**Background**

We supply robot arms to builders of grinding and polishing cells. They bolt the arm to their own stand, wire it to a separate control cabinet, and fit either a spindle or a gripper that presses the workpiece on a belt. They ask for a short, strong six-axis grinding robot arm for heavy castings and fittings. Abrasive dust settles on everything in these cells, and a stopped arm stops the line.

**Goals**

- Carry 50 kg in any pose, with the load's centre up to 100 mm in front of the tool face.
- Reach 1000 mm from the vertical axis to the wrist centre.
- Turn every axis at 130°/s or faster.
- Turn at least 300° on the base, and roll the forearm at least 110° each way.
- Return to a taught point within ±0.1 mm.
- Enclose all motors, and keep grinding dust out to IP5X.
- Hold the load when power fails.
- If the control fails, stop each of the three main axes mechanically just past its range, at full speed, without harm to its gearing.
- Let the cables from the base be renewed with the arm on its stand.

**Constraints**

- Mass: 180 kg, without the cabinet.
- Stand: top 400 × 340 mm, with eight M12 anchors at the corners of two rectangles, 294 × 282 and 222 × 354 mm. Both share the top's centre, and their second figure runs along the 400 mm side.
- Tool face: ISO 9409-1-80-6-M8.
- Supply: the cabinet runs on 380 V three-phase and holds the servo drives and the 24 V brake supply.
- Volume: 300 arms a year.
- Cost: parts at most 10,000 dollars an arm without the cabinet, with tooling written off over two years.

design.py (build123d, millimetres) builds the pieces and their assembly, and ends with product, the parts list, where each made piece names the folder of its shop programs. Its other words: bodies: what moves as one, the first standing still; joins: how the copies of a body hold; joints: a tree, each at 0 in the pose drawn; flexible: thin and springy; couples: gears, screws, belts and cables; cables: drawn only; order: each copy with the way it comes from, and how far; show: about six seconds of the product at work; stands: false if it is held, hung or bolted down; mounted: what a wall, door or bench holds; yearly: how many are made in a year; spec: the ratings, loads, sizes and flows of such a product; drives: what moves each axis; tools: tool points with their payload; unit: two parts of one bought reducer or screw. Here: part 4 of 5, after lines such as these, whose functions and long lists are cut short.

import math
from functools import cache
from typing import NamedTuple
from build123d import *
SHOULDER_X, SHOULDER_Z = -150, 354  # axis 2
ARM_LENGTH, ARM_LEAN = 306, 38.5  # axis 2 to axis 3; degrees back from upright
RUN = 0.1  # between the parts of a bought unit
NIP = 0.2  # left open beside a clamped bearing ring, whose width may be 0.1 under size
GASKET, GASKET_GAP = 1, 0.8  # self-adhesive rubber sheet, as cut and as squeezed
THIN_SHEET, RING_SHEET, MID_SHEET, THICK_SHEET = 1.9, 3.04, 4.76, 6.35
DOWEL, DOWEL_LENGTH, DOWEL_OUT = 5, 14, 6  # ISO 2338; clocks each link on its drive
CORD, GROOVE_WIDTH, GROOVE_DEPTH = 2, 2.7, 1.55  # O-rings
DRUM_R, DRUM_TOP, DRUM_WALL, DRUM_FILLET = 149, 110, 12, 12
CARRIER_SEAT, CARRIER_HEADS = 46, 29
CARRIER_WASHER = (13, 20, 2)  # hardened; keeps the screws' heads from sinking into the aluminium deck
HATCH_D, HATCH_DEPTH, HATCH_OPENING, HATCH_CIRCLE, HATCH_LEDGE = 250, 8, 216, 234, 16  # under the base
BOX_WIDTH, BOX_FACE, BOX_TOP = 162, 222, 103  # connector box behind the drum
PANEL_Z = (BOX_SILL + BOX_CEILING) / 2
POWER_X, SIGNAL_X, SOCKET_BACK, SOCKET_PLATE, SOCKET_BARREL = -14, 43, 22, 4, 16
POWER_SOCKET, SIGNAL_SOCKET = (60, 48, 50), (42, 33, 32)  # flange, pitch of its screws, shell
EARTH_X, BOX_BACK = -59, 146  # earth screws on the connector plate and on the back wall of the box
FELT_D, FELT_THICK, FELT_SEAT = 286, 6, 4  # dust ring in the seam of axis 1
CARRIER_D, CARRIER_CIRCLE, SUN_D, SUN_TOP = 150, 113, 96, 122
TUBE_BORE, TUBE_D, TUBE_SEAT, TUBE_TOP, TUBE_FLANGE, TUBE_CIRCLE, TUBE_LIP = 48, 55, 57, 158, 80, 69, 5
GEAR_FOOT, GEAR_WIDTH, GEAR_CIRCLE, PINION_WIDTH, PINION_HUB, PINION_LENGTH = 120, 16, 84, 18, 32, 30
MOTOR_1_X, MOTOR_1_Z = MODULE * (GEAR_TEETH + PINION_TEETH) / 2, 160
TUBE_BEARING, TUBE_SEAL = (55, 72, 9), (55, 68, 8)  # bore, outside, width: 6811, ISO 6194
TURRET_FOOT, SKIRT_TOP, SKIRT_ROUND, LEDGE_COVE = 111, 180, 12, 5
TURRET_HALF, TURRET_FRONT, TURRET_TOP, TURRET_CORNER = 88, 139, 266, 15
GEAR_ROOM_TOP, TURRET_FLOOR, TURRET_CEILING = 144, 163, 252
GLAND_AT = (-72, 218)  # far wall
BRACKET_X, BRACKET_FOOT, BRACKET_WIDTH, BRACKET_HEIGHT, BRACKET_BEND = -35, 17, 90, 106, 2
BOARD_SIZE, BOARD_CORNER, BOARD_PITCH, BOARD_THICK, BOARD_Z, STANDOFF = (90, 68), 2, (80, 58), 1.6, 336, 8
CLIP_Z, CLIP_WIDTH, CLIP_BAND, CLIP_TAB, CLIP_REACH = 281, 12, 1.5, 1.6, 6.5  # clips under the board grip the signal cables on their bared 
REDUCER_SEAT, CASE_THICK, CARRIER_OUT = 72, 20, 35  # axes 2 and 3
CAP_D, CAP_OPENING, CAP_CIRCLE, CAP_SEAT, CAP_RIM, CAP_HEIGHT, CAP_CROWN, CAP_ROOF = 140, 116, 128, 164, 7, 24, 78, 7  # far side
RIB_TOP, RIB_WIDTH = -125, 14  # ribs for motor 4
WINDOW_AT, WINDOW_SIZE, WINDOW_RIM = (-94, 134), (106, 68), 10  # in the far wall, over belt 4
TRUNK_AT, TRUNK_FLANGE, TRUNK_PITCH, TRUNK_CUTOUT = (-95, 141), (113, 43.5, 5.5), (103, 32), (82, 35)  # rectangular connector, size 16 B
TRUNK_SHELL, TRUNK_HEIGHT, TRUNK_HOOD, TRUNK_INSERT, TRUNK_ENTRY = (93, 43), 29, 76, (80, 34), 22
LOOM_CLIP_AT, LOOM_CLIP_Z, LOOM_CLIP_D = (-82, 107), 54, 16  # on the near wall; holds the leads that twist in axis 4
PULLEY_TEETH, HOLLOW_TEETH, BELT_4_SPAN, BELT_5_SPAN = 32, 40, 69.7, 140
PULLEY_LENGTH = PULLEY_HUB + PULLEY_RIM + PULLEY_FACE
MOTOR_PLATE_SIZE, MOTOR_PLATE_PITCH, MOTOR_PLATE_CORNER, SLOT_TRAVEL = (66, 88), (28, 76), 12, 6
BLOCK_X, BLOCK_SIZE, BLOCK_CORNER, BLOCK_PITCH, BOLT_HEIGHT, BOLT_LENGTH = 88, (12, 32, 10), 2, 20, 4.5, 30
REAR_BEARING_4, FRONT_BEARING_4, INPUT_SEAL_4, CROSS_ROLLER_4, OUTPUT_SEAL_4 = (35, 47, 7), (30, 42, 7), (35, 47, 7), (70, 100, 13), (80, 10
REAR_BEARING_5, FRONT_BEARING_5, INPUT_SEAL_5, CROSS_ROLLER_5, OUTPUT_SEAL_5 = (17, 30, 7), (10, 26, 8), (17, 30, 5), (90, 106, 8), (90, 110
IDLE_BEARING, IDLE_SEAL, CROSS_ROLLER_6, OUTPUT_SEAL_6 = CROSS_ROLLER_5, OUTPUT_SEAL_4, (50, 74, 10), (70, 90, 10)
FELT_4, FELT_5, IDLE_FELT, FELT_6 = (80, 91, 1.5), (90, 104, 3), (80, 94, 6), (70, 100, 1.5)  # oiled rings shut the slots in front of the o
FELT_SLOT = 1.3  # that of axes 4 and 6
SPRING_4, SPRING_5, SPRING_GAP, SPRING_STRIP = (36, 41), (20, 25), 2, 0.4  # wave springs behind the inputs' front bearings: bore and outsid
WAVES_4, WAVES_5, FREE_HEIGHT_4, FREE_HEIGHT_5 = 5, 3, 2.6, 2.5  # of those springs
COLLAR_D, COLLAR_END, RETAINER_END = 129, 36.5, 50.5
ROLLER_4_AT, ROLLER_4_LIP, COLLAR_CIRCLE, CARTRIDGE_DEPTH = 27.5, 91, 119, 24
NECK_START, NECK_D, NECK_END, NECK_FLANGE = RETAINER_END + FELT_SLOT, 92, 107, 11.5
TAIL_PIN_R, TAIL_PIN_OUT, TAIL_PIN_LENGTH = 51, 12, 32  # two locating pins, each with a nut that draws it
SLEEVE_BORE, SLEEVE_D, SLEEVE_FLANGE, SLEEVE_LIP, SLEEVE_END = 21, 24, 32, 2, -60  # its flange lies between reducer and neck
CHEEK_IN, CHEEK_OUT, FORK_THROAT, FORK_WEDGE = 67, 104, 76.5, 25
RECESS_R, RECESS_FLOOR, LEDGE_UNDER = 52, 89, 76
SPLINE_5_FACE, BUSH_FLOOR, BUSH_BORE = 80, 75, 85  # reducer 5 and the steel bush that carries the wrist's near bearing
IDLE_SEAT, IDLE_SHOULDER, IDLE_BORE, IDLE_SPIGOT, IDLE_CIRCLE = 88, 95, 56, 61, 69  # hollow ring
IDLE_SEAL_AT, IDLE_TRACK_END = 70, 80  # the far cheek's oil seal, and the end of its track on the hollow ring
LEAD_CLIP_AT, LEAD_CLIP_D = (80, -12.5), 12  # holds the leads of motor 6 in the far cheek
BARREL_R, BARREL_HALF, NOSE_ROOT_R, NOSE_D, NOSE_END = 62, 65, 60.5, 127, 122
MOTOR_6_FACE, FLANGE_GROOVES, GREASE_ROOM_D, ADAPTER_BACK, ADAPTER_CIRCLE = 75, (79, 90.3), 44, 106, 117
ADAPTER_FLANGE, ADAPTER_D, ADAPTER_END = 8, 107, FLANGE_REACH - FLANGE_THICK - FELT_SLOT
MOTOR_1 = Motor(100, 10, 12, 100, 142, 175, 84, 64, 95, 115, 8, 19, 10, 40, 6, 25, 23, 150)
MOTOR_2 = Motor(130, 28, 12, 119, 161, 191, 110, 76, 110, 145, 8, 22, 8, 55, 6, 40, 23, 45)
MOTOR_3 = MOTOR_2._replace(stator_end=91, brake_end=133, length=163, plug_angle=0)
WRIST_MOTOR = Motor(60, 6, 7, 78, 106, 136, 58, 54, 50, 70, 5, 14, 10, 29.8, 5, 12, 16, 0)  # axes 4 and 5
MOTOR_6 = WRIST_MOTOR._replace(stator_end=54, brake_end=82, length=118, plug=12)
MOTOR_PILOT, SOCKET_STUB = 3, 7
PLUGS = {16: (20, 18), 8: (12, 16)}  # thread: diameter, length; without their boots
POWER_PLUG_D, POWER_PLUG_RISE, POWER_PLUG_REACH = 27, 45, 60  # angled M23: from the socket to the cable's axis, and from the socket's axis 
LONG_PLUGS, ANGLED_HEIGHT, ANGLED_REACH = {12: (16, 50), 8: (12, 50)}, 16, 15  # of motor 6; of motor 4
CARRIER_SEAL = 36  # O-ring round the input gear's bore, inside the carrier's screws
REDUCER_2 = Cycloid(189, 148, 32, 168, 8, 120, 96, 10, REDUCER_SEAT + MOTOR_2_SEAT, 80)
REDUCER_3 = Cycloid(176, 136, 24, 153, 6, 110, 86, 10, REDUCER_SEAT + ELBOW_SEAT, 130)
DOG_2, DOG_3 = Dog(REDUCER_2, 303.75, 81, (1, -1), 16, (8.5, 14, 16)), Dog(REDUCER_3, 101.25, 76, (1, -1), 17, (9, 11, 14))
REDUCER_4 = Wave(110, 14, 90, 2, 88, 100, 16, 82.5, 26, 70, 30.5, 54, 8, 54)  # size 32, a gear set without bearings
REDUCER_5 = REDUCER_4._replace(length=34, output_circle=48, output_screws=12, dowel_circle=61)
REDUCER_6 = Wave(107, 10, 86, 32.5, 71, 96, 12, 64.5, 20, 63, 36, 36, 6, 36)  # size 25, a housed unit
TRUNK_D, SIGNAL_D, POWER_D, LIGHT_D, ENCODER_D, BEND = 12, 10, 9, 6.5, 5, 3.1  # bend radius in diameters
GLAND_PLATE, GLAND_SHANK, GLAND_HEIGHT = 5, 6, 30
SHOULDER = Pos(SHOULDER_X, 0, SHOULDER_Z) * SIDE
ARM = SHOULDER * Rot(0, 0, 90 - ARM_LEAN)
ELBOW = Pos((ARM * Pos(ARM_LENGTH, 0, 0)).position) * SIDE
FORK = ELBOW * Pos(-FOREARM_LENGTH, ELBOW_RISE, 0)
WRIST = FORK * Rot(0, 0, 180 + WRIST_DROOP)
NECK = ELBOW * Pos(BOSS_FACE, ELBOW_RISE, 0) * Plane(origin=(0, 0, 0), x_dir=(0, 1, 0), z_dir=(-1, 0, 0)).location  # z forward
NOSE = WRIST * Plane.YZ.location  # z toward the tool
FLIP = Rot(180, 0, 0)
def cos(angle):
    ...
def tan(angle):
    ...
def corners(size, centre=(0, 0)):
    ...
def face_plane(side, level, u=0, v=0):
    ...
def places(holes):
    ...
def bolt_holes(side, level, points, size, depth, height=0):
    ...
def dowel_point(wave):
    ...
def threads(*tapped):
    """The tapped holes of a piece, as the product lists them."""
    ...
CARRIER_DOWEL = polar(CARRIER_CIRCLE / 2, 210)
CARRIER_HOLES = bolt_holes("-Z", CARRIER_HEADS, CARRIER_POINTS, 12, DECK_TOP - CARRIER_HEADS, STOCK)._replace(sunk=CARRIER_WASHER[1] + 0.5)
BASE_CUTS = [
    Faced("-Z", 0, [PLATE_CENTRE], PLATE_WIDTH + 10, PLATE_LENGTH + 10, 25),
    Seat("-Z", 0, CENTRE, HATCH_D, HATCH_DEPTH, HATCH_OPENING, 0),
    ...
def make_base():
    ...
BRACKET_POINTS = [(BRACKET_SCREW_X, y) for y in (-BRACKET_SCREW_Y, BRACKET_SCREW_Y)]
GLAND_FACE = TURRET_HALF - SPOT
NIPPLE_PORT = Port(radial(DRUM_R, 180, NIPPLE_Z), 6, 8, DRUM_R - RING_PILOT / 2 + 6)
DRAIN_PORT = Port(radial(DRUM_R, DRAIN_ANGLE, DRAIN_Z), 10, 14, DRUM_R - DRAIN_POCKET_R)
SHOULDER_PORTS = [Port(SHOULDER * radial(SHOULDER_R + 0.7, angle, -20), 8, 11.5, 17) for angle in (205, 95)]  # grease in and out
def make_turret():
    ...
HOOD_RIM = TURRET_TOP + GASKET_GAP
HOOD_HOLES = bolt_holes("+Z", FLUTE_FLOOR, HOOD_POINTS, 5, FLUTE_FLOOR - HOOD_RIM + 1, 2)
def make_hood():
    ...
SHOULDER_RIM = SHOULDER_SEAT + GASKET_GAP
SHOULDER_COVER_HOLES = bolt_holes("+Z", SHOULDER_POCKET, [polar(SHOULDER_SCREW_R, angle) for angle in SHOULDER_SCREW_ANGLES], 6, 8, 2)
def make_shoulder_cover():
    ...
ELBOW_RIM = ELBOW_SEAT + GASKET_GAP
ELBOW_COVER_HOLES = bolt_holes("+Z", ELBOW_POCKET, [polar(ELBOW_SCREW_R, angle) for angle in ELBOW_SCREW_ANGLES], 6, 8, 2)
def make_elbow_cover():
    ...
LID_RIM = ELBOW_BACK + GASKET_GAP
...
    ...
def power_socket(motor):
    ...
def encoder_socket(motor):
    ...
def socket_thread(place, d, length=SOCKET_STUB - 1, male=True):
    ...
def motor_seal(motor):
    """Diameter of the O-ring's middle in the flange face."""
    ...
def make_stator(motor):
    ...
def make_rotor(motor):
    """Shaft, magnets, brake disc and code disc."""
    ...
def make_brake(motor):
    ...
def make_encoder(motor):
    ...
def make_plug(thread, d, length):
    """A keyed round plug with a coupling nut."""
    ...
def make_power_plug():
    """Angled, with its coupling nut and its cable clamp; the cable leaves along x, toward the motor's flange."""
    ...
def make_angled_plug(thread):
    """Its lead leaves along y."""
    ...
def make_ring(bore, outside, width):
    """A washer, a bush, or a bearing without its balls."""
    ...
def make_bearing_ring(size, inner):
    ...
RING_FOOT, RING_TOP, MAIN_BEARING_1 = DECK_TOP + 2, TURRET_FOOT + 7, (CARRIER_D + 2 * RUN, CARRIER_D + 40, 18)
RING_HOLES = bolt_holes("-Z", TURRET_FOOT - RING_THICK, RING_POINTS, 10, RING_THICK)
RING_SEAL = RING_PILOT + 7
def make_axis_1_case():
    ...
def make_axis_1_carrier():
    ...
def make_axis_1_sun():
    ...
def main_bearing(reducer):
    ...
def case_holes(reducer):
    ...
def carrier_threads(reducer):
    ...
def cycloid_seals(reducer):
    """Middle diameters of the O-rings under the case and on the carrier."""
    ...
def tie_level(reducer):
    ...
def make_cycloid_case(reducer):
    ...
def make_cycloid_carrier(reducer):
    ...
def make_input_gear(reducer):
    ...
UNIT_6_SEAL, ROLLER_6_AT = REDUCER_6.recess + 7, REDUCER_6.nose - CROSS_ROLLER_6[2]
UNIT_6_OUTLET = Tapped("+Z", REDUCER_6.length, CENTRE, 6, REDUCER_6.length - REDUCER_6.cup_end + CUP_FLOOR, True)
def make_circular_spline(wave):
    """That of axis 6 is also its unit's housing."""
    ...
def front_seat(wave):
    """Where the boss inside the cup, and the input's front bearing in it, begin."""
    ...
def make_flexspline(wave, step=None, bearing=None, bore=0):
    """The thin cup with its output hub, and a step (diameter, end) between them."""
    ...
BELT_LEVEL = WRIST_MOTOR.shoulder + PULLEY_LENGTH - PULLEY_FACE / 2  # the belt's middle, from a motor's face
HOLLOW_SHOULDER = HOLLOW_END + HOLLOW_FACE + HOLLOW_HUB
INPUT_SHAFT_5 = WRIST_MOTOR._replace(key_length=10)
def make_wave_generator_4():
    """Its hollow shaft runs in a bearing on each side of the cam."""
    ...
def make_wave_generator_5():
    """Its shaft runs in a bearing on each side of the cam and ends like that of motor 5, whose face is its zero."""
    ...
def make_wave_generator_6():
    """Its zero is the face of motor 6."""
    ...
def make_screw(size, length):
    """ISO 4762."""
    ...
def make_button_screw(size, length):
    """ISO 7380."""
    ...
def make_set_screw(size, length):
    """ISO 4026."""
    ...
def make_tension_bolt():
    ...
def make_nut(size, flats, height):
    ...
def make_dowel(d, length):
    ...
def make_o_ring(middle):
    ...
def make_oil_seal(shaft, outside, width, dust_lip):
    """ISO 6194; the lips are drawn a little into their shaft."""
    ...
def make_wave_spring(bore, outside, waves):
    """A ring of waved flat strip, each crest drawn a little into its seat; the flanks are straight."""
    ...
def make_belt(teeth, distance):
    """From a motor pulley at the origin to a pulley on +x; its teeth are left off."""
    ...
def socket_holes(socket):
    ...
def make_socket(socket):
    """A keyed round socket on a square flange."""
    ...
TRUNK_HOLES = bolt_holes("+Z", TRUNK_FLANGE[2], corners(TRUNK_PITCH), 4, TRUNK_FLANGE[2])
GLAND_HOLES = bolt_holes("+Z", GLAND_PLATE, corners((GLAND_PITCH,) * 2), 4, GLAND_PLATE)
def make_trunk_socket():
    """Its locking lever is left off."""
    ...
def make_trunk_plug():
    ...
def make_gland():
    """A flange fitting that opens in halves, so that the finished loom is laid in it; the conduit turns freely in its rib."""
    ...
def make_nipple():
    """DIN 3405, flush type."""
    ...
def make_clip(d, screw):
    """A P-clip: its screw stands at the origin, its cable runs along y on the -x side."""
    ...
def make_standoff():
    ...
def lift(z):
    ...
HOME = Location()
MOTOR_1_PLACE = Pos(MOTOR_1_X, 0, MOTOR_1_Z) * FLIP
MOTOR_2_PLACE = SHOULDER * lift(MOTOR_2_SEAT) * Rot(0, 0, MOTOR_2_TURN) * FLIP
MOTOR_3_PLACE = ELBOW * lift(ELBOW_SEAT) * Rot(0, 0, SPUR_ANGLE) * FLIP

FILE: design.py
MOTOR_4_PLACE = ELBOW * Plane((RIB_TOP + THICK_SHEET, MOTOR_4_Y, 0), x_dir=(0, -1, 0), z_dir=(-1, 0, 0)).location
MOTOR_5_PLACE = FORK * Pos(BELT_5_SPAN, 0, RECESS_FLOOR)
MOTOR_6_PLACE = WRIST * Plane((MOTOR_6_FACE, 0, 0), x_dir=(0, 0, -1), z_dir=(1, 0, 0)).location
WRIST_MOTORS = [MOTOR_4_PLACE, MOTOR_5_PLACE]
MOTOR_PLATES = [MOTOR_4_PLACE, MOTOR_5_PLACE * Rot(0, 0, 180)]  # the second turns its tapped edge away from the tension bolt
BIG_MOTORS = [(MOTOR_1_PLACE, MOTOR_1), (MOTOR_2_PLACE, MOTOR_2), (MOTOR_3_PLACE, MOTOR_3)]
ALL_MOTORS = BIG_MOTORS + [(place, WRIST_MOTOR) for place in WRIST_MOTORS] + [(MOTOR_6_PLACE, MOTOR_6)]
CASE_2, CASE_3 = [frame * lift(-REDUCER_SEAT) * FLIP for frame in (SHOULDER, ELBOW)]
CARRIER_2, CARRIER_3 = [ARM * Pos(x, 0, -REDUCER_SEAT) * FLIP for x in (0, ARM_LENGTH)]
INPUT_2, INPUT_3 = MOTOR_2_PLACE * lift(REDUCER_2.motor_gap), MOTOR_3_PLACE * lift(REDUCER_3.motor_gap)
CASE_5, OUTPUT_5 = [frame * lift(SPLINE_5_FACE) * FLIP for frame in (FORK, WRIST)]
CASE_6, SHAFT_5 = NOSE * lift(ADAPTER_BACK), FORK * lift(RECESS_FLOOR)
PULLEY_SHAFTS = [MOTOR_4_PLACE, MOTOR_5_PLACE, SHAFT_5]
WRIST_SHAFTS = PULLEY_SHAFTS + [MOTOR_6_PLACE]
HOLLOW_PLACE = NECK * lift(HOLLOW_SHOULDER) * FLIP
PINION_PLACE, GEAR_PLACE = Pos(MOTOR_1_X, 0, GEAR_FOOT), lift(GEAR_FOOT)
HATCH_PLACE, STOP_PLACE = lift(HATCH_DEPTH - GASKET_GAP) * FLIP, lift(DRUM_TOP)
PANEL_PLACE = face_plane("+Y", BOX_FACE + GASKET_GAP, 0, PANEL_Z).location
ELBOW_PLATE_PLACE = ELBOW * face_plane("-Z", -REDUCER_SEAT - GASKET_GAP, *WINDOW_AT).location
TRUNK_PLACE = ELBOW_PLATE_PLACE * Pos(*TRUNK_OFFSET, MID_SHEET)
BASE_SOCKETS = [PANEL_PLACE * Pos(*at, MID_SHEET) for at, _ in PANEL_SOCKETS]
EARTH_PLACES = [PANEL_PLACE * Pos(EARTH_X, 0, 0) * FLIP, *places(BASE_CUTS[-1]), ARM * places(ARM_CUTS[-1])[0]]
GREASE_PLACES = [port.place for port in SHOULDER_PORTS] + [ELBOW * port.place for port in ELBOW_PORTS]
BRACKET_PLACE = Pos(BRACKET_X, 0, TURRET_TOP)
BOARD_PLACE = face_plane("+X", BRACKET_X - THIN_SHEET + STANDOFF, 0, BOARD_Z).location
CLIP_PLACES = [BOARD_PLACE * Pos(*point) * Rot(0, 0, 90 - 90 * side) for point, (_, _, side) in zip(CLIP_POINTS, BOARD_CLIPS)]
LEAD_CLIP_PLACE = FORK * Plane((*LEAD_CLIP_AT, -CHEEK_OUT), x_dir=(0, -1, 0), z_dir=(0, 0, -1)).location
LOOM_CLIP_PLACE = ELBOW * Plane((*LOOM_CLIP_AT, LOOM_CLIP_Z), x_dir=(0, 1, 0), z_dir=(0, 0, -1)).location
CLAMP_PLACE = FORK * Plane((CLAMP_SEAT, 0, 0), x_dir=(0, 0, 1), z_dir=(1, 0, 0)).location
CAP_PLACES = [ARM * Pos(*at, -CAP_SEAT - GASKET_GAP) * FLIP for at, _ in HUBS]
GLANDS = [face_plane("+Y", GLAND_FACE, *GLAND_AT).location, *[place * lift(CAP_HEIGHT) for place in CAP_PLACES]]
DOGS = [(frame * Rot(0, 0, dog.angle) * lift(-REDUCER_SEAT - CASE_THICK) * FLIP, dog) for frame, dog in ((SHOULDER, DOG_2), (ELBOW, DOG_3))]
CRUSH_PLACES = {axis: [place * at for at in crush_places(dog)] for axis, (place, dog) in enumerate(DOGS, 2)}
LID_PLACE = ELBOW * Plane.YZ.location
OVAL_PLACES = [side * lift(CHEEK_OUT + GASKET_GAP) for side in (FORK, FORK * FLIP)]
BLOCK_PLACE = FORK * Pos(BLOCK_X, 0, RECESS_FLOOR)
BOLT_PLACE = FORK * face_plane("-X", BELT_5_SPAN - MOTOR_PLATE_SIZE[0] / 2 - BOLT_LENGTH, 0, RECESS_FLOOR + BOLT_HEIGHT).location
IDLE_PLACE = WRIST * FLIP
KEEPER_PLACE = FORK * FLIP * lift(IDLE_END)
PULL_PLACE = ELBOW * places(PULL_HOLE)[0]
PIN_PLACES = [NECK * Pos(*point, NECK_END - NECK_FLANGE) * FLIP for point in TAIL_PINS]
SQUEEZE = lift(-(GASKET + GASKET_GAP) / 2)  # a gasket under its cover's rim
WASHER = (5.3, 10, 1)  # ISO 7089 M5
BONDED_SEAL, PULL_SEAL = (6.7, 10, 1), (4.5, 7, 1)  # under the screws that pass into a sealed room
PLATE_WASHERS = [frame * at for frame, side, level in ((MOTOR_4_PLACE, "-Z", 0), (MOTOR_5_PLACE, "+Z", THICK_SHEET))
                 for at in places(bolt_holes(side, level, corners(MOTOR_PLATE_PITCH), 5, 0))]
DOWELS = [frame * Pos(*point, level - DOWEL_LENGTH + DOWEL_OUT) for frame, point, level in (
    (FLIP, (CARRIER_DOWEL[0], -CARRIER_DOWEL[1]), -CARRIER_SEAT),
    (CARRIER_2, (REDUCER_2.arm_circle / 2 - 14, 0), CARRIER_OUT), (CARRIER_3, (REDUCER_3.arm_circle / 2 - 14, 0), CARRIER_OUT),
    *[(frame, dowel_point(wave), wave.length) for frame, wave in ((NECK, REDUCER_4), (OUTPUT_5, REDUCER_5), (CASE_6, REDUCER_6))])]


def on(holes, *frames):
    return [frame * at for frame in frames for at in places(holes)]


def case_screws(case, frame, dog):
    """The places of a cycloidal reducer's case screws, less the three that go through its dog."""
    taken = [at.position for at in on(dog_holes(dog)[1], frame)]
    return [at for at in on(case_holes(dog.reducer), case) if all((at.position - other).length > CASE_THICK for other in taken)]


SEALED = on(SHOULDER_COVER_HOLES, SHOULDER), on(ELBOW_COVER_HOLES, ELBOW)

WRIST_PLUGS = [WRIST * WRIST_PORT.place, *on(UNIT_6_OUTLET, CASE_6), *on(INPUT_PLUGS, NECK, CASE_5)]
# All screws are set with medium threadlocker, which also seals the few threads that go through; the earth screws are set dry.
# The joint faces of reducers 4 and 5, and the gaps behind the bearing retainer and the neck, get flange sealant.
# Screws over a gasket are turned down only until it is squeezed by a fifth.
SCREWS = {  # ISO 4762 class 12.9: size, length, places
    "Stop block screw": (10, 35, on(STOP_HOLES, STOP_PLACE)),
    "Axis 1 carrier screw": (12, 35, [at * lift(CARRIER_WASHER[2]) for at in on(CARRIER_HOLES, HOME)]),
    "Axis 1 case screw": (10, 35, on(RING_HOLES, HOME)),
    "Cable tube screw": (4, 12, on(TUBE_HOLES, HOME)),
    "Centre gear screw": (5, 20, on(GEAR_HOLES, GEAR_PLACE)),
    "Connector plate screw": (4, 12, on(PANEL_HOLES, PANEL_PLACE)),
    "Base socket screw": (4, 8, on(socket_holes(POWER_SOCKET), BASE_SOCKETS[0]) + on(socket_holes(SIGNAL_SOCKET), BASE_SOCKETS[1])),
    "Earth screw": (5, 12, [EARTH_PLACES[0] * lift(WASHER[2])]),
    "Bonding screw": (5, 8, [at * lift(WASHER[2]) for at in EARTH_PLACES[1:]]),
    "Big motor screw": (8, 25, [at for place, motor in BIG_MOTORS for at in on(motor_holes(motor), place)]),
    "Bracket screw": (4, 8, [Pos(*point, TURRET_TOP + THIN_SHEET) for point in BRACKET_POINTS]),
    "Board screw": (3, 6, [BOARD_PLACE * Pos(*point, BOARD_THICK) for point in BOARD_POINTS]),
    "Clip screw": (3, 6, [at * lift(CLIP_TAB) for at in CLIP_PLACES]),
    "Hood screw": (5, 20, on(HOOD_HOLES, HOME)),
    "Axis 2 case screw": (8, 25, case_screws(CASE_2, *DOGS[0])),
    "Axis 2 stop screw": (8, 50, on(dog_holes(DOG_2)[0], DOGS[0][0])),
    "Axis 2 arm screw": (10, 30, on(ARM_HOLES[0], ARM)),
    "Axis 2 gear screw": (6, REDUCER_2.tie_screw, [INPUT_2 * lift(tie_level(REDUCER_2))]),
    "Shoulder cover screw": (6, 100, [at * lift(BONDED_SEAL[2]) for at in SEALED[0]]),
    "Arm cap screw": (4, 12, on(CAP_HOLES, *CAP_PLACES)),
    "Gland screw": (4, 12, on(GLAND_HOLES, *GLANDS)),
    "Axis 3 case screw": (6, 25, case_screws(CASE_3, *DOGS[1])),
    "Axis 3 stop screw": (6, 50, on(dog_holes(DOG_3)[0], DOGS[1][0])),
    "Axis 3 arm screw": (10, 30, on(ARM_HOLES[1], ARM)),
    "Axis 3 gear screw": (6, REDUCER_3.tie_screw, [INPUT_3 * lift(tie_level(REDUCER_3))]),
    "Elbow cover screw": (6, 140, [at * lift(BONDED_SEAL[2]) for at in SEALED[1]]),
    "Elbow plate screw": (4, 12, on(ELBOW_PLATE_HOLES, ELBOW_PLATE_PLACE)),
    "Elbow socket screw": (4, 10, on(TRUNK_HOLES, TRUNK_PLACE)),
    "Lid screw": (5, 16, on(LID_HOLES, LID_PLACE)),
    "Belt motor screw": (5, 12, on(motor_holes(WRIST_MOTOR), MOTOR_4_PLACE, MOTOR_5_PLACE)),
    "Motor plate screw": (5, 16, [at * lift(WASHER[2]) for at in PLATE_WASHERS]),
    "Pull screw": (4, 20, [PULL_PLACE * lift(PULL_SEAL[2])]),
    "Collar screw": (4, 55, on(RETAINER_HOLES, NECK)),
    "Axis 4 output screw": (6, 35, on(NECK_HOLES, NECK)),
    "Output screw": (6, 20, on(WRIST_HOLES, WRIST)),
    "Neck screw": (6, 25, on(TAIL_HOLES._replace(side="-Z", level=NECK_END - NECK_FLANGE), NECK)),
    "Wrist reducer screw": (4, 30, on(INPUT_HOLES, NECK, CASE_5)),
    "Axis 6 reducer screw": (4, 40, on(UNIT_6_HOLES, NOSE)),
    "Tension block screw": (4, 16, on(BLOCK_HOLES, BLOCK_PLACE)),
    "Hollow ring screw": (4, 45, on(IDLE_HOLES, IDLE_PLACE * lift(NIP + RING_SHEET))),
    "Keeper screw": (3, 10, on(KEEPER_HOLES, KEEPER_PLACE)),
    "Lead clip screw": (4, 8, [at * lift(CLIP_TAB) for at in (LEAD_CLIP_PLACE, LOOM_CLIP_PLACE)]),
    "Oval cover screw": (4, 12, on(OVAL_HOLES, *OVAL_PLACES)),
    "Motor 6 screw": (5, 16, on(motor_holes(MOTOR_6), MOTOR_6_PLACE)),
    "Adapter screw": (4, 12, on(ADAPTER_HOLES, NOSE)),
    "Flange screw": (6, 30, on(FLANGE_HOLES, NOSE)),
}
O_RINGS = {  # middle diameter, places
    "Axis 1 O-ring": (RING_SEAL, [lift(TURRET_FOOT - GROOVE_DEPTH / 2)]),
    "Cable tube O-ring": (TUBE_SEAT - GROOVE_DEPTH, [lift(TUBE_GROOVE + GROOVE_WIDTH / 2)]),
    "Motor 1 O-ring": (MOTOR_1.pilot - 3, [MOTOR_1_PLACE * lift(MOTOR_PILOT + GROOVE_DEPTH / 2)]),
    "Motor O-ring": (motor_seal(MOTOR_2), [place * lift(-GROOVE_DEPTH / 2) for place in (MOTOR_2_PLACE, MOTOR_3_PLACE)]),
    "Axis 2 case O-ring": (cycloid_seals(REDUCER_2)[0], [CASE_2 * lift(GROOVE_DEPTH / 2)]),
    "Axis 3 case O-ring": (cycloid_seals(REDUCER_3)[0], [CASE_3 * lift(GROOVE_DEPTH / 2)]),
    "Carrier O-ring": (CARRIER_SEAL, [place * lift(CARRIER_OUT - GROOVE_DEPTH / 2) for place in (CARRIER_2, CARRIER_3)]),
    "Adapter O-ring": (REDUCER_6.flange - GROOVE_DEPTH, [NOSE * lift(z + GROOVE_WIDTH / 2) for z in (ADAPTER_GROOVE, *FLANGE_GROOVES)]),
    "Motor 6 O-ring": (MOTOR_6.pilot - 3, [MOTOR_6_PLACE * lift(MOTOR_PILOT + GROOVE_DEPTH / 2)]),
    "Axis 6 O-ring": (UNIT_6_SEAL, [NOSE * lift(UNIT_6_BACK + GROOVE_DEPTH / 2)]),
}
BEARINGS = {  # sizes, place, type, grams
    "Centre bearing": (TUBE_BEARING, lift(SUN_TOP), "ball bearing 6811", 83),
    "Axis 4 rear bearing": (REAR_BEARING_4, NECK * lift(REAR_SEAT - REAR_BEARING_4[2]), "ball bearing 6807", 29),
    "Axis 4 front bearing": (FRONT_BEARING_4, NECK * lift(front_seat(REDUCER_4)), "ball bearing 6806-2RS", 25),
    "Axis 4 cross roller": (CROSS_ROLLER_4, NECK * lift(ROLLER_4_AT), "cross roller bearing RB7013, C0 27.7 kN", 350),
    "Axis 5 rear bearing": (REAR_BEARING_5, CASE_5 * lift(REAR_SEAT - REAR_BEARING_5[2]), "ball bearing 6903", 18),
    "Axis 5 front bearing": (FRONT_BEARING_5, CASE_5 * lift(front_seat(REDUCER_5)), "ball bearing 6000", 19),
    "Axis 5 cross roller": (CROSS_ROLLER_5, FORK * lift(ROLLER_5_AT), "cross roller bearing CRBS908 with one-piece rings, C0 12.4 kN", 120),
    "Support bearing": (IDLE_BEARING, IDLE_PLACE * lift(IDLE_SEAT), "sealed cross roller bearing CRBS908 with one-piece rings, preloaded, C0 12.4 kN", 120),
}
OIL_SEALS = {  # sizes, place, grams, whether it has a dust lip
    "Axis 1 oil seal": (TUBE_SEAL, lift(GEAR_ROOM_TOP + TUBE_SEAL[2]) * FLIP, 14, False),
    "Axis 4 input seal": (INPUT_SEAL_4, NECK * lift(INPUT_COVER_4.start), 8, False),
    "Axis 4 oil seal": (OUTPUT_SEAL_4, NECK * lift(RETAINER_END) * FLIP, 28, True),
    "Axis 5 input seal": (INPUT_SEAL_5, CASE_5 * lift(INPUT_COVER_5.start), 4, False),
    "Axis 5 oil seal": (OUTPUT_SEAL_5, WRIST * lift(BARREL_HALF) * FLIP, 35, True),
    "Support oil seal": (IDLE_SEAL, FORK * FLIP * lift(IDLE_SEAL_AT), 28, True),
    "Axis 6 oil seal": (OUTPUT_SEAL_6, NOSE * lift(ADAPTER_END) * FLIP, 35, True),
}


def copies_at(piece, spots):
    return [at * piece for at in spots]


def screws(name):
    size, length, spots = SCREWS[name]
    return copies_at(make_screw(size, length), spots)


def o_rings(name):
    middle, spots = O_RINGS[name]
    return copies_at(make_o_ring(middle), spots)


def inner_ring(name):
    size, place, *_ = BEARINGS[name]
    return place * make_bearing_ring(size, True)


def outer_ring(name):
    size, place, *_ = BEARINGS[name]
    return place * make_bearing_ring(size, False)


def oil_seal(name):
    size, place, _, dust_lip = OIL_SEALS[name]
    return place * make_oil_seal(*size, dust_lip)


def in_slot(size, start, end):
    """A felt is drawn as cut, as far into one side of its slot as into the other."""
    return lift((start + end - size[2]) / 2)


def shear_sleeves(place, dog):
    return copies_at(make_ring(*dog.sleeve), on(dog_holes(dog)[1], place))


def main_bearings(reducer, case):
    return copies_at(make_ring(*main_bearing(reducer)), [case * lift(z) for z in (-reducer.pilot_length, CASE_THICK - main_bearing(reducer)[2])])


if __name__ == "__main__":
    assembly = Compound(children=[
        HOME * make_base(),  # Base-1
        HATCH_PLACE * SQUEEZE * make_base_gasket(),  # Base gasket-1
        HATCH_PLACE * make_base_cover(),  # Base cover-1
        *copies_at(make_button_screw(4, 8), on(HATCH_HOLES, HATCH_PLACE)),  # Base cover screw
        PANEL_PLACE * SQUEEZE * make_connector_gasket(),  # Connector gasket-1
        PANEL_PLACE * make_connector_plate(),  # Connector plate-1
        *screws("Connector plate screw"),  # Connector plate screw
        BASE_SOCKETS[0] * make_socket(POWER_SOCKET),  # Power socket-1
        BASE_SOCKETS[1] * make_socket(SIGNAL_SOCKET),  # Signal socket-1
        *screws("Base socket screw"),  # Base socket screw
        *copies_at(make_ring(*WASHER), EARTH_PLACES),  # Earth lug
        *screws("Bonding screw"),  # Bonding screw
        *screws("Earth screw"),  # Earth screw
        PANEL_PLACE * Pos(EARTH_X, 0, MID_SHEET) * make_nut(5, 8, 4.7),  # Earth nut-1
        STOP_PLACE * make_stop_block(),  # Stop block-1
        *screws("Stop block screw"),  # Stop block screw
        lift((DRUM_TOP - FELT_SEAT + TURRET_FOOT - FELT_THICK) / 2) * make_dust_ring(),  # Dust ring-1
        *copies_at(make_dowel(DOWEL, DOWEL_LENGTH), DOWELS),  # Dowel

        HOME * make_axis_1_case(),  # Axis 1 reducer case-1
        HOME * make_axis_1_carrier(),  # Axis 1 reducer carrier-1
        HOME * make_axis_1_sun(),  # Axis 1 sun gear-1
        *copies_at(make_ring(*MAIN_BEARING_1), [lift(RING_FOOT), lift(RING_TOP - 6 - MAIN_BEARING_1[2])]),  # Axis 1 main bearing
        *copies_at(make_ring(*CARRIER_WASHER), on(CARRIER_HOLES, HOME)),  # Carrier washer
        *screws("Axis 1 carrier screw"),  # Axis 1 carrier screw
        *screws("Axis 1 case screw"),  # Axis 1 case screw
        *o_rings("Axis 1 O-ring"),  # Axis 1 O-ring
        HOME * make_cable_tube(),  # Cable tube-1
        *screws("Cable tube screw"),  # Cable tube screw
        *o_rings("Cable tube O-ring"),  # Cable tube O-ring
        inner_ring("Centre bearing"),  # Centre bearing inner ring-1
        outer_ring("Centre bearing"),  # Centre bearing outer ring-1
        GEAR_PLACE * make_centre_gear(),  # Centre gear-1
        *screws("Centre gear screw"),  # Centre gear screw
        oil_seal("Axis 1 oil seal"),  # Axis 1 oil seal-1
        PINION_PLACE * make_pinion(),  # Pinion-1
        PINION_PLACE * PINION_PORT.place * lift(6 - PINION_WALL) * make_set_screw(5, 6),  # Pinion set screw-1
        MOTOR_1_PLACE * make_stator(MOTOR_1),  # Motor 1 stator-1
        MOTOR_1_PLACE * make_rotor(MOTOR_1),  # Motor 1 rotor-1
        MOTOR_1_PLACE * make_brake(MOTOR_1),  # Motor 1 brake-1
        MOTOR_1_PLACE * make_encoder(MOTOR_1),  # Motor 1 encoder-1
        MOTOR_1_PLACE * key_place(MOTOR_1) * make_key(MOTOR_1),  # Pinion key-1
        *o_rings("Motor 1 O-ring"),  # Motor 1 O-ring
        *screws("Big motor screw"),  # Big motor screw
        *copies_at(make_power_plug(), [place * power_socket(motor) for place, motor in BIG_MOTORS]),  # Power plug
        *copies_at(make_plug(8, *PLUGS[8]), [place * encoder_socket(motor) for place, motor in BIG_MOTORS + [(MOTOR_5_PLACE, WRIST_MOTOR)]]),  # Encoder plug

        HOME * make_turret(),  # Turret-1
        NIPPLE_PORT.place * make_nipple(),  # Grease nipple-1
        DRAIN_PORT.place * lift(-1) * make_set_screw(10, 10),  # Drain plug-1
        *copies_at(make_set_screw(8, 8), [at * lift(-1) for at in GREASE_PLACES]),  # Grease plug
        *copies_at(make_gland(), GLANDS),  # Cable gland
        *screws("Gland screw"),  # Gland screw
        BRACKET_PLACE * make_board_bracket(),  # Board bracket-1
        *screws("Bracket screw"),  # Bracket screw
        *copies_at(make_standoff(), [BOARD_PLACE * Pos(*point, -STANDOFF) for point in BOARD_POINTS + CLIP_POINTS]),  # Standoff
        BOARD_PLACE * make_encoder_board(),  # Encoder board-1
        *screws("Board screw"),  # Board screw
        *copies_at(make_clip(SIGNAL_D, 3), CLIP_PLACES[:2]),  # Signal clip
        CLIP_PLACES[2] * make_clip(ENCODER_D, 3),  # Encoder clip-1
        *screws("Clip screw"),  # Clip screw
        lift(HOOD_RIM) * SQUEEZE * make_hood_gasket(),  # Hood gasket-1
        HOME * make_hood(),  # Hood-1
        *screws("Hood screw"),  # Hood screw

        MOTOR_2_PLACE * make_stator(MOTOR_2),  # Motor 2 stator-1
        MOTOR_2_PLACE * make_rotor(MOTOR_2),  # Motor 2 rotor-1
        MOTOR_2_PLACE * make_brake(MOTOR_2),  # Motor 2 brake-1
        MOTOR_2_PLACE * make_encoder(MOTOR_2),  # Motor 2 encoder-1
        *copies_at(make_key(MOTOR_2), [place * key_place(MOTOR_2) for place in (MOTOR_2_PLACE, MOTOR_3_PLACE)]),  # Input gear key
        *o_rings("Motor O-ring"),  # Motor O-ring
        CASE_2 * make_cycloid_case(REDUCER_2),  # Axis 2 reducer case-1
        CARRIER_2 * make_cycloid_carrier(REDUCER_2),  # Axis 2 reducer carrier-1
        INPUT_2 * make_input_gear(REDUCER_2),  # Axis 2 input gear-1
        *main_bearings(REDUCER_2, CASE_2),  # Axis 2 main bearing
        *screws("Axis 2 case screw"),  # Axis 2 case screw
        DOGS[0][0] * make_axis_2_stop(),  # Axis 2 stop-1
        *shear_sleeves(*DOGS[0]),  # Axis 2 shear sleeve
        *screws("Axis 2 stop screw"),  # Axis 2 stop screw
        *copies_at(make_axis_2_crush_tube(), CRUSH_PLACES[2]),  # Axis 2 crush tube
        *screws("Axis 2 arm screw"),  # Axis 2 arm screw
        *screws("Axis 2 gear screw"),  # Axis 2 gear screw
        *o_rings("Axis 2 case O-ring"),  # Axis 2 case O-ring
        *o_rings("Carrier O-ring"),  # Carrier O-ring
        SHOULDER * lift(SHOULDER_RIM) * SQUEEZE * make_shoulder_gasket(),  # Shoulder gasket-1
        SHOULDER * make_shoulder_cover(),  # Shoulder cover-1
        *copies_at(make_ring(*BONDED_SEAL), sum(SEALED, [])),  # Bonded seal
        *screws("Shoulder cover screw"),  # Shoulder cover screw

        ARM * make_upper_arm(),  # Upper arm-1
        *copies_at(make_cap_gasket(), [place * SQUEEZE for place in CAP_PLACES]),  # Cap gasket
        *copies_at(make_arm_cap(), CAP_PLACES),  # Arm cap
        *screws("Arm cap screw"),  # Arm cap screw

        ELBOW * make_elbow_housing(),  # Elbow housing-1
        MOTOR_3_PLACE * make_stator(MOTOR_3),  # Motor 3 stator-1
        MOTOR_3_PLACE * make_rotor(MOTOR_3),  # Motor 3 rotor-1
        MOTOR_3_PLACE * make_brake(MOTOR_3),  # Motor 3 brake-1
        MOTOR_3_PLACE * make_encoder(MOTOR_3),  # Motor 3 encoder-1
        CASE_3 * make_cycloid_case(REDUCER_3),  # Axis 3 reducer case-1
        CARRIER_3 * make_cycloid_carrier(REDUCER_3),  # Axis 3 reducer carrier-1
        INPUT_3 * make_input_gear(REDUCER_3),  # Axis 3 input gear-1
        *main_bearings(REDUCER_3, CASE_3),  # Axis 3 main bearing
        *screws("Axis 3 case screw"),  # Axis 3 case screw
        DOGS[1][0] * make_axis_3_stop(),  # Axis 3 stop-1
        *shear_sleeves(*DOGS[1]),  # Axis 3 shear sleeve
        *screws("Axis 3 stop screw"),  # Axis 3 stop screw
        *copies_at(make_axis_3_crush_tube(), CRUSH_PLACES[3]),  # Axis 3 crush tube
        *screws("Axis 3 arm screw"),  # Axis 3 arm screw
        *screws("Axis 3 gear screw"),  # Axis 3 gear screw
        *o_rings("Axis 3 case O-ring"),  # Axis 3 case O-ring
        ELBOW * lift(ELBOW_RIM) * SQUEEZE * make_elbow_gasket(),  # Elbow gasket-1
        ELBOW * make_elbow_cover(),  # Elbow cover-1
        *screws("Elbow cover screw"),  # Elbow cover screw
        LID_PLACE * lift(LID_RIM) * SQUEEZE * make_lid_gasket(),  # Lid gasket-1
        LID_PLACE * make_elbow_lid(),  # Elbow lid-1
        *screws("Lid screw"),  # Lid screw
        ELBOW_PLATE_PLACE * SQUEEZE * make_window_gasket(),  # Window gasket-1
        ELBOW_PLATE_PLACE * make_elbow_plate(),  # Elbow plate-1
        *screws("Elbow plate screw"),  # Elbow plate screw
        TRUNK_PLACE * make_trunk_socket(),  # Trunk socket-1
        *screws("Elbow socket screw"),  # Elbow socket screw
        TRUNK_PLACE * lift(TRUNK_HEIGHT) * make_trunk_plug(),  # Trunk plug-1
        LOOM_CLIP_PLACE * make_clip(LOOM_CLIP_D, 4),  # Loom clip-1

        *copies_at(make_stator(WRIST_MOTOR), WRIST_MOTORS),  # Wrist motor stator
        *copies_at(make_rotor(WRIST_MOTOR), WRIST_MOTORS),  # Wrist motor rotor
        *copies_at(make_brake(WRIST_MOTOR), WRIST_MOTORS),  # Wrist motor brake
        *copies_at(make_encoder(WRIST_MOTOR), WRIST_MOTORS),  # Wrist motor encoder
        MOTOR_4_PLACE * power_socket(WRIST_MOTOR) * make_angled_plug(16),  # Angled power plug-1
        MOTOR_4_PLACE * encoder_socket(WRIST_MOTOR) * make_angled_plug(8),  # Angled encoder plug-1
        MOTOR_5_PLACE * power_socket(WRIST_MOTOR) * make_plug(16, *PLUGS[16]),  # Wrist power plug-1
        *copies_at(make_key(WRIST_MOTOR), [at * key_place(WRIST_MOTOR) for at in (*WRIST_MOTORS, MOTOR_6_PLACE)]),  # Wrist key

        *copies_at(make_motor_plate(), MOTOR_PLATES),  # Motor plate
        *screws("Belt motor screw"),  # Belt motor screw
        *copies_at(make_ring(*WASHER), PLATE_WASHERS),  # Motor plate washer
        *screws("Motor plate screw"),  # Motor plate screw
        PULL_PLACE * make_ring(*PULL_SEAL),  # Pull screw seal-1
        *screws("Pull screw"),  # Pull screw
        *copies_at(make_pulley(), [at * lift(WRIST_MOTOR.shoulder) for at in WRIST_MOTORS]),  # Pulley
        *copies_at(make_pulley_flange(), [at * lift(WRIST_MOTOR.shoulder + PULLEY_LENGTH) for at in PULLEY_SHAFTS]),  # Pulley flange
        *copies_at(make_button_screw(5, 12), [at * lift(WRIST_MOTOR.shoulder + PULLEY_LENGTH + THIN_SHEET) for at in WRIST_SHAFTS]),  # Shaft screw
        HOLLOW_PLACE * make_hollow_pulley(),  # Hollow pulley-1
        *copies_at(make_set_screw(4, 6), [HOLLOW_PLACE * port.place * lift(6 - HOLLOW_WALL - HOLLOW_FLAT) for port in HOLLOW_PORTS]),  # Pulley set screw
        MOTOR_4_PLACE * lift(BELT_LEVEL) * make_belt(HOLLOW_TEETH, BELT_4_SPAN),  # Axis 4 belt-1
        NECK * make_circular_spline(REDUCER_4),  # Axis 4 circular spline-1
        NECK * make_flexspline(REDUCER_4, (CROSS_ROLLER_4[0] + 8, ROLLER_4_AT), FRONT_BEARING_4, SLEEVE_D + 1),  # Axis 4 flexspline-1
        NECK * make_wave_generator_4(),  # Axis 4 wave generator-1
        inner_ring("Axis 4 rear bearing"),  # Axis 4 rear bearing inner ring-1
        outer_ring("Axis 4 rear bearing"),  # Axis 4 rear bearing outer ring-1
        inner_ring("Axis 4 front bearing"),  # Axis 4 front bearing inner ring-1
        outer_ring("Axis 4 front bearing"),  # Axis 4 front bearing outer ring-1
        NECK * lift(front_seat(REDUCER_4) + FRONT_BEARING_4[2]) * make_wave_spring(*SPRING_4, WAVES_4),  # Axis 4 wave spring-1
        NECK * make_axis_4_input_cover(),  # Axis 4 input cover-1
        oil_seal("Axis 4 input seal"),  # Axis 4 input seal-1
        NECK * make_collar(),  # Collar-1
        inner_ring("Axis 4 cross roller"),  # Axis 4 cross roller inner ring-1
        outer_ring("Axis 4 cross roller"),  # Axis 4 cross roller outer ring-1
        NECK * make_bearing_retainer(),  # Bearing retainer-1
        *screws("Collar screw"),  # Collar screw
        oil_seal("Axis 4 oil seal"),  # Axis 4 oil seal-1
        NECK * in_slot(FELT_4, RETAINER_END, NECK_START) * make_axis_4_felt(),  # Axis 4 felt-1
        NECK * make_neck(),  # Neck-1
        NECK * make_cable_sleeve(),  # Cable sleeve-1
        *screws("Axis 4 output screw"),  # Axis 4 output screw
        *screws("Neck screw"),  # Neck screw
        *copies_at(make_dowel(DOWEL, TAIL_PIN_LENGTH), [at * lift(TAIL_PIN_OUT - TAIL_PIN_LENGTH) for at in PIN_PLACES]),  # Locating pin
        *copies_at(make_nut(5, 8, 4.7), [at * Rot(0, 0, 30) for at in PIN_PLACES]),  # Pin nut

        FORK * make_fork(),  # Fork-1
        CLAMP_PLACE * make_lead_clamp(),  # Lead clamp-1
        CASE_5 * make_bearing_bush(),  # Bearing bush-1
        CASE_5 * make_circular_spline(REDUCER_5),  # Axis 5 circular spline-1
        OUTPUT_5 * make_flexspline(REDUCER_5, bearing=FRONT_BEARING_5),  # Axis 5 flexspline-1
        SHAFT_5 * make_wave_generator_5(),  # Axis 5 wave generator-1
        inner_ring("Axis 5 rear bearing"),  # Axis 5 rear bearing inner ring-1
        outer_ring("Axis 5 rear bearing"),  # Axis 5 rear bearing outer ring-1
        inner_ring("Axis 5 front bearing"),  # Axis 5 front bearing inner ring-1
        outer_ring("Axis 5 front bearing"),  # Axis 5 front bearing outer ring-1
        OUTPUT_5 * lift(front_seat(REDUCER_5) + FRONT_BEARING_5[2]) * make_wave_spring(*SPRING_5, WAVES_5),  # Axis 5 wave spring-1
        CASE_5 * make_axis_5_input_cover(),  # Axis 5 input cover-1
        oil_seal("Axis 5 input seal"),  # Axis 5 input seal-1
        *screws("Wrist reducer screw"),  # Wrist reducer screw
        inner_ring("Axis 5 cross roller"),  # Axis 5 cross roller inner ring-1
        outer_ring("Axis 5 cross roller"),  # Axis 5 cross roller outer ring-1
        oil_seal("Axis 5 oil seal"),  # Axis 5 oil seal-1
        WRIST * in_slot(FELT_5, BARREL_HALF, CHEEK_IN) * make_axis_5_felt(),  # Axis 5 felt-1
        *screws("Output screw"),  # Output screw
        SHAFT_5 * key_place(INPUT_SHAFT_5) * make_key(INPUT_SHAFT_5),  # Input key-1
        SHAFT_5 * lift(WRIST_MOTOR.shoulder) * make_input_pulley(),  # Input pulley-1
        SHAFT_5 * lift(BELT_LEVEL) * make_belt(PULLEY_TEETH, BELT_5_SPAN),  # Axis 5 belt-1
        BLOCK_PLACE * make_tension_block(),  # Tension block-1
        *screws("Tension block screw"),  # Tension block screw
        BOLT_PLACE * make_tension_bolt(),  # Tension bolt-1
        BLOCK_PLACE * places(BLOCK_THREAD)[0] * make_nut(4, 7, 2.2),  # Lock nut-1
        IDLE_PLACE * make_hollow_ring(),  # Hollow ring-1
        *screws("Hollow ring screw"),  # Hollow ring screw
        inner_ring("Support bearing"),  # Support bearing inner ring-1
        outer_ring("Support bearing"),  # Support bearing outer ring-1
        IDLE_PLACE * lift(IDLE_END) * make_clamp_ring(),  # Clamp ring-1
        KEEPER_PLACE * make_keeper_ring(),  # Keeper ring-1
        *screws("Keeper screw"),  # Keeper screw
        oil_seal("Support oil seal"),  # Support oil seal-1
        IDLE_PLACE * in_slot(IDLE_FELT, BARREL_HALF, IDLE_SEAL_AT) * make_support_felt(),  # Support felt-1
        LEAD_CLIP_PLACE * make_clip(LEAD_CLIP_D, 4),  # Lead clip-1
        *screws("Lead clip screw"),  # Lead clip screw
        *copies_at(make_oval_gasket(), [place * SQUEEZE for place in OVAL_PLACES]),  # Oval gasket
        *copies_at(make_oval_cover(), OVAL_PLACES),  # Oval cover
        *screws("Oval cover screw"),  # Oval cover screw

        WRIST * make_wrist_body(),  # Wrist body-1
        *copies_at(make_set_screw(6, 6), [at * lift(-0.5) for at in WRIST_PLUGS]),  # Wrist grease plug
        NOSE * make_adapter(),  # Adapter-1
        *o_rings("Adapter O-ring"),  # Adapter O-ring
        *screws("Adapter screw"),  # Adapter screw
        MOTOR_6_PLACE * make_stator(MOTOR_6),  # Motor 6 stator-1
        MOTOR_6_PLACE * make_rotor(MOTOR_6),  # Motor 6 rotor-1
        MOTOR_6_PLACE * make_brake(MOTOR_6),  # Motor 6 brake-1
        MOTOR_6_PLACE * make_encoder(MOTOR_6),  # Motor 6 encoder-1
        MOTOR_6_PLACE * power_socket(MOTOR_6) * make_plug(12, *LONG_PLUGS[12]),  # Long power plug-1
        MOTOR_6_PLACE * encoder_socket(MOTOR_6) * make_plug(8, *LONG_PLUGS[8]),  # Long encoder plug-1
        NOSE * make_motor_flange(),  # Motor flange-1
        *o_rings("Motor 6 O-ring"),  # Motor 6 O-ring
        *screws("Motor 6 screw"),  # Motor 6 screw
        *o_rings("Axis 6 O-ring"),  # Axis 6 O-ring
        *screws("Axis 6 reducer screw"),  # Axis 6 reducer screw
        CASE_6 * make_circular_spline(REDUCER_6),  # Axis 6 circular spline-1
        CASE_6 * make_flexspline(REDUCER_6, (CROSS_ROLLER_6[0] - 2 * RUN, REDUCER_6.nose + RUN)),  # Axis 6 flexspline-1
        MOTOR_6_PLACE * make_wave_generator_6(),  # Axis 6 wave generator-1
        CASE_6 * lift(ROLLER_6_AT) * make_ring(*CROSS_ROLLER_6),  # Axis 6 cross roller bearing-1
        oil_seal("Axis 6 oil seal"),  # Axis 6 oil seal-1
        NOSE * in_slot(FELT_6, ADAPTER_END, ADAPTER_END + FELT_SLOT) * make_axis_6_felt(),  # Axis 6 felt-1
        NOSE * make_tool_flange(),  # Tool flange-1
        *screws("Flange screw"),  # Flange screw
    ])


# ================================================================ the product
GREEN, IRON, ALLOY, SHEET = "#6fe030 paint", "ductile iron", "aluminium A356", "mild steel S235"
BAR_ALLOY, SOFT_ALLOY, GEAR_STEEL, RUBBER = "aluminium 6061-T6", "aluminium 6061-T4", "case-hardening steel 16MnCr5", "rubber NBR"
FITTED = "with 24 V brake and 17-bit absolute encoder that reports the motor's temperature"
SHAFT_SEALED = f"{FITTED}, and shaft oil seal"  # where the shaft stands in a grease room
SERVO_1 = f"AC servo motor 1.5 kW 4.77 N m at 3000 rpm, 4500 at most, frame 100, {SHAFT_SEALED}"
SERVO_2 = f"AC servo motor 2.5 kW 11.9 N m at 2000 rpm, 3000 at most, frame 130, {SHAFT_SEALED}"
SERVO_3 = f"AC servo motor 1.5 kW 7.16 N m at 2000 rpm, 3000 at most, frame 130, {SHAFT_SEALED}"
WRIST_SERVO = f"AC servo motor 600 W 1.91 N m at 3000 rpm, 6000 at most, frame 60, {FITTED}"
SERVO_6 = f"AC servo motor 400 W 1.27 N m at 3000 rpm, 6000 at most, frame 60, {SHAFT_SEALED}"
GEAR_1 = "hollow two-stage cycloidal reducer 36.75:1, flange 250, 2450 N m peak, with main bearings and seal"
GEAR_2 = "two-stage cycloidal reducer 121:1, flange 189, 900 N m rated, 2250 peak, with main bearings and seal"
GEAR_3 = "two-stage cycloidal reducer 121:1, flange 176, 600 N m rated, 1500 peak, with main bearings and seal"
GEAR_4 = "strain wave reducer set size 32, 100:1, 178 N m rated, 433 peak, with output hub and hollow input shaft"
GEAR_5 = "strain wave reducer set size 32, 160:1, 178 N m rated, 484 peak, with output hub and input shaft"
GEAR_6 = "strain wave reducer size 25, 120:1, 87 N m rated, 217 peak, housed, with cross roller bearing"
MODULES = "snap-in modules: 3 poles of 40 A, 17 of 16 A and earth, 400 V, with screen clamp; 12 signal poles in a shielded module"
UP, DOWN, NEAR, FAR, FORWARD, BACK = [0, 0, 1], [0, 0, -1], [0, -1, 0], [0, 1, 0], [-1, 0, 0], [1, 0, 0]
GASKETS = {"Base cover-1": "Base gasket-1", "Connector plate-1": "Connector gasket-1", "Hood-1": "Hood gasket-1", "Shoulder cover-1": "Shoulder gasket-1",
           "Elbow cover-1": "Elbow gasket-1", "Elbow lid-1": "Lid gasket-1", "Elbow plate-1": "Window gasket-1",
           **{f"{cover}-{k}": f"{gasket}-{k}" for cover, gasket in (("Arm cap", "Cap gasket"), ("Oval cover", "Oval gasket")) for k in (1, 2)}}
MOTOR_PLUGS = [*[(f"Power plug-{k}", f"Encoder plug-{k}") for k in (1, 2, 3)], ("Angled power plug-1", "Angled encoder plug-1"),
               ("Wrist power plug-1", "Encoder plug-4"), ("Long power plug-1", "Long encoder plug-1")]


def where(frame, *point):
    return [round(v, 3) for v in (frame * Pos(*point)).position]


def way(frame, *direction):
    return [round(v, 5) for v in (frame * Pos(*(direction or (0, 0, 1)))).position - frame.position]


def made(name, material, finish, *tapped):
    return {name: {"folder": name.lower().replace(" ", "_"), "material": material, "finish": finish, **({"threads": threads(*tapped)} if tapped else {})}}


def bought(name, what, grams, finish="steel", material="steel", holes=None):
    return {name: {"bought": what, "grams": grams, "finish": finish, "material": material, **({"threads": holes} if holes else {})}}


def servo(name, what, motor, grams):
    return (bought(f"{name} stator", what, round(0.58 * grams), "black paint", "aluminium")
            | bought(f"{name} rotor", what, round(0.24 * grams), holes=threads(shaft_thread(motor)))
            | bought(f"{name} brake", what, round(0.15 * grams), "dark grey paint", holes=socket_thread(power_socket(motor), motor.plug))
            | bought(f"{name} encoder", what, round(0.03 * grams), "red plastic", "plastic", socket_thread(encoder_socket(motor), 8)))


def cycloid_unit(name, what, reducer, grams):
    return (bought(f"{name} reducer case", what, round(0.34 * grams), GREEN)
            | bought(f"{name} reducer carrier", what, round(0.52 * grams), holes=threads(carrier_threads(reducer)))
            | bought(f"{name} input gear", what, round(0.06 * grams)) | bought(f"{name} main bearing", what, round(0.04 * grams)))


def wave_unit(name, what, grams, output_holes, input_holes=None):
    return (bought(f"{name} circular spline", what, grams[0], "blackened steel") | bought(f"{name} flexspline", what, grams[1], holes=threads(*output_holes))
            | bought(f"{name} wave generator", what, grams[2], holes=input_holes))


def plug(name, what, thread, grams):
    return bought(name, what, grams, "black plastic", "plastic", socket_thread(HOME, thread, male=False))


def sized(what, size):
    return what + ", " + " x ".join(f"{v:g}" for v in size)


def some(name, *numbers):
    return [f"{name}-{k}" for k in numbers]


def run(name, first, last):
    return some(name, *range(first, last + 1))


def every(*names):
    """All copies of these screws or O-rings, or the one copy of another piece."""
    return [copy for name in names for copy in run(name, 1, len((SCREWS.get(name) or O_RINGS.get(name) or [[0]])[-1]))]


def motor_case(name, k=1):
    return [f"{name} {part}-{k}" for part in ("stator", "brake", "encoder")]


def motor_unit(name, k=1):
    return motor_case(name, k) + [f"{name} rotor-{k}"]


def cycloid_parts(name):
    return every(f"{name} reducer case", f"{name} reducer carrier") + some(f"{name} main bearing", 1, 2)


def both_rings(name):
    return every(f"{name} inner ring", f"{name} outer ring")


def pulley_parts(k):
    """On motor 4, on motor 5 and on the input of axis 5."""
    return ([f"Wrist key-{k}", f"Pulley-{k}"] if k < 3 else ["Input key-1", "Input pulley-1"]) + [f"Pulley flange-{k}", f"Shaft screw-{k}"]


def put(copies, side=None, travel=60):
    return {"put": [copies] if isinstance(copies, str) else copies, **({"from": side, "travel": travel} if side else {})}


def laid(copy, how="opened"):
    """An O-ring is stretched into its groove. A belt is slipped over its pulleys with the motor slid in, which "wound" stands for."""
    return {"put": [copy], "in_place": how}


def gasketed(cover, side, travel):
    """A cover gets its gasket stuck on aside, and goes on with it."""
    return [{"group": cover.lower(), "steps": [put(cover), put(GASKETS[cover], [-v for v in side], 20)]}, put(f"@{cover.lower()}", side, travel)]


def greased(*numbers):
    return [put(f"Grease plug-{k}", way(GREASE_PLACES[k - 1]), 20) for k in numbers]


def keyed(key, shaft):
    return put(key, way(shaft, 1, 0, 0), 12)


def plugged(number, travel=8):
    place, motor = ALL_MOTORS[number - 1]
    return [put(copy, way(place * socket(motor)), travel) for copy, socket in zip(MOTOR_PLUGS[number - 1], (power_socket, encoder_socket))]


def pulley_steps(k, *belt):
    """Key, pulley, flange and screw. A belt goes on while the pulley is still without its flange."""
    key, *rest = pulley_parts(k)
    pulley, flange, screw = [put(copy, way(PULLEY_SHAFTS[k - 1]), 40) for copy in rest]
    return [keyed(key, PULLEY_SHAFTS[k - 1]), pulley, *belt, flange, screw]


def belt_drive(k):
    """Motor 4 or 5 on its sliding plate, built aside."""
    place = WRIST_MOTORS[k - 1]
    return {"group": f"belt drive {k + 3}", "steps": [
        put(motor_unit("Wrist motor", k)), put(f"Motor plate-{k}", way(place), 50), put(run("Belt motor screw", 4 * k - 3, 4 * k), way(place, 0, 0, -1), 140),
        *plugged(k + 3), *pulley_steps(k)]}


def wave_input(axis, frame, plugs, screws):
    """The input of reducer 4 or 5 gets its bearings aside, its cover the seal and the grease plugs; both go in from behind."""
    name, front, back = f"Axis {axis}", way(frame), way(frame, 0, 0, -1)
    return [{"group": f"input {axis}", "steps": [put(f"{name} wave generator-1"), put(both_rings(f"{name} front bearing"), front, 30), put(both_rings(f"{name} rear bearing"), back)]},
            {"group": f"input cover {axis}", "steps": [put(f"{name} input cover-1"), put(f"{name} input seal-1", back, 20), put(some("Wrist grease plug", *plugs), back, 20)]},
            put(f"{name} wave spring-1", back), put(f"@input {axis}", back), put(f"@input cover {axis}", back), put(run("Wrist reducer screw", *screws), back)]


def stop_steps(axis):
    """A dog gets its shear sleeves and crush tubes aside, and goes on with three long case screws."""
    name = f"Axis {axis}"
    return [{"group": f"stop {axis}", "steps": [put(f"{name} stop-1"), put(run(f"{name} shear sleeve", 1, 3), NEAR, 20),
                                                *[put(f"{name} crush tube-{k}", way(at), 15) for k, at in enumerate(CRUSH_PLACES[axis], 1)]]},
            put(f"@stop {axis}", FAR, 30), put(every(f"{name} stop screw"), FAR, 70)]


def hinge(name, carrier, moves, frame, travel=None, axis=1):
    return {"name": name, "type": "hinge", "on": carrier, "moves": moves, "at": where(frame, 0, 0, 0), "axis": way(frame, 0, 0, axis), **({"range": travel} if travel else {})}


def cable(d, *legs, finish="black rubber"):
    """A cable along straight runs with round bends. Each leg: a body, its frame, and corners in that frame, with a radius where it is a wider one."""
    stops = [(body, (frame * Pos(*point[:3])).position, (*point, BEND * d)[3]) for body, frame, *points in legs for point in points]
    through = []
    for k, (body, at, r) in enumerate(stops):
        came = (at - stops[k - 1][1]).normalized() if k else None
        goes = (stops[k + 1][1] - at).normalized() if k + 1 < len(stops) else came
        turn = (came or goes).get_angle(goes)
        reach, sag = r * tan(turn / 2), r * (1 / cos(turn / 2) - 1)
        marks = [(at, goes)] if turn < 1 else [(at - came * reach, came), (at + goes * reach, goes)]
        if turn > 50:
            marks.insert(1, (at + (goes - came).normalized() * sag, (goes + came).normalized()))
        through += [[body, [round(v, 2) for v in point], [round(v, 3) for v in heading]] for point, heading in marks]
    return {"d": d, "finish": finish, "through": through}


def plug_end(number, socket):
    """The frame of a motor's plug, and the plug's end in it."""
    place, motor = ALL_MOTORS[number - 1]
    length = (LONG_PLUGS if motor is MOTOR_6 else PLUGS)[motor.plug if socket is power_socket else 8][1]
    return place * socket(motor), (0, 0, length)


def power_end(number, reach):
    """The frame of the power plug of motor 1, 2 or 3, a point so far in front of its cable clamp, and the clamp's end."""
    place, motor = BIG_MOTORS[number - 1]
    return place * power_socket(motor), *[(POWER_PLUG_REACH + more, 0, POWER_PLUG_RISE) for more in (reach, 0)]


def angled_end(socket, reach):
    """The frame of one of motor 4's plugs, a point so far out from its axis, and the plug's end."""
    return MOTOR_4_PLACE * socket(WRIST_MOTOR), *[(0, out, ANGLED_HEIGHT - 5) for out in (reach, ANGLED_REACH)]


# The ways of the cables
SOCKET_Y = BOX_FACE + GASKET_GAP + MID_SHEET - SOCKET_BACK
BOARD_X, THIN_X = [BOARD_PLACE.position.X + CLIP_BAND + d / 2 for d in (SIGNAL_D, ENCODER_D)]  # in their clips
BOARD_FOOT, LEAD_Z = BOARD_Z - BOARD_SIZE[1] / 2, -CHEEK_OUT - CLIP_BAND - LEAD_CLIP_D / 2
INSIDE = SOCKET_BACK - REDUCER_SEAT - GASKET_GAP - MID_SHEET  # back of the elbow's socket
GLAND_END, ARM_LANE = CAP_SEAT + GASKET_GAP + CAP_HEIGHT + GLAND_HEIGHT, 137  # from the middle plane
TRUNK_END = SOCKET_BACK - INSIDE + TRUNK_HEIGHT + TRUNK_HOOD + TRUNK_ENTRY
GLAND_FROM_AXIS = (GLAND_AT[0] - SHOULDER_X, GLAND_AT[1] - SHOULDER_Z)
BOW_2, BOW_3 = [frame * Rot(0, 0, math.degrees(math.atan2(y, x))) * FLIP for frame, (x, y) in ((SHOULDER, GLAND_FROM_AXIS), (ELBOW, TRUNK_AT))]  # x toward the fixed end
BOW_2_FOOT = math.hypot(*GLAND_FROM_AXIS)


def through_base(socket, lane, tube, rise):
    """From a socket, down under the deck in its lane, and up the cable tube."""
    x, z = socket
    return (("base", HOME, (x, SOCKET_Y, z), (x, rise, z), (lane, 88, 16.5), (lane, 70, 16.5), (*tube, 16.5), (*tube, 64)), ("turret", HOME, (*tube, TUBE_TOP + 2)))
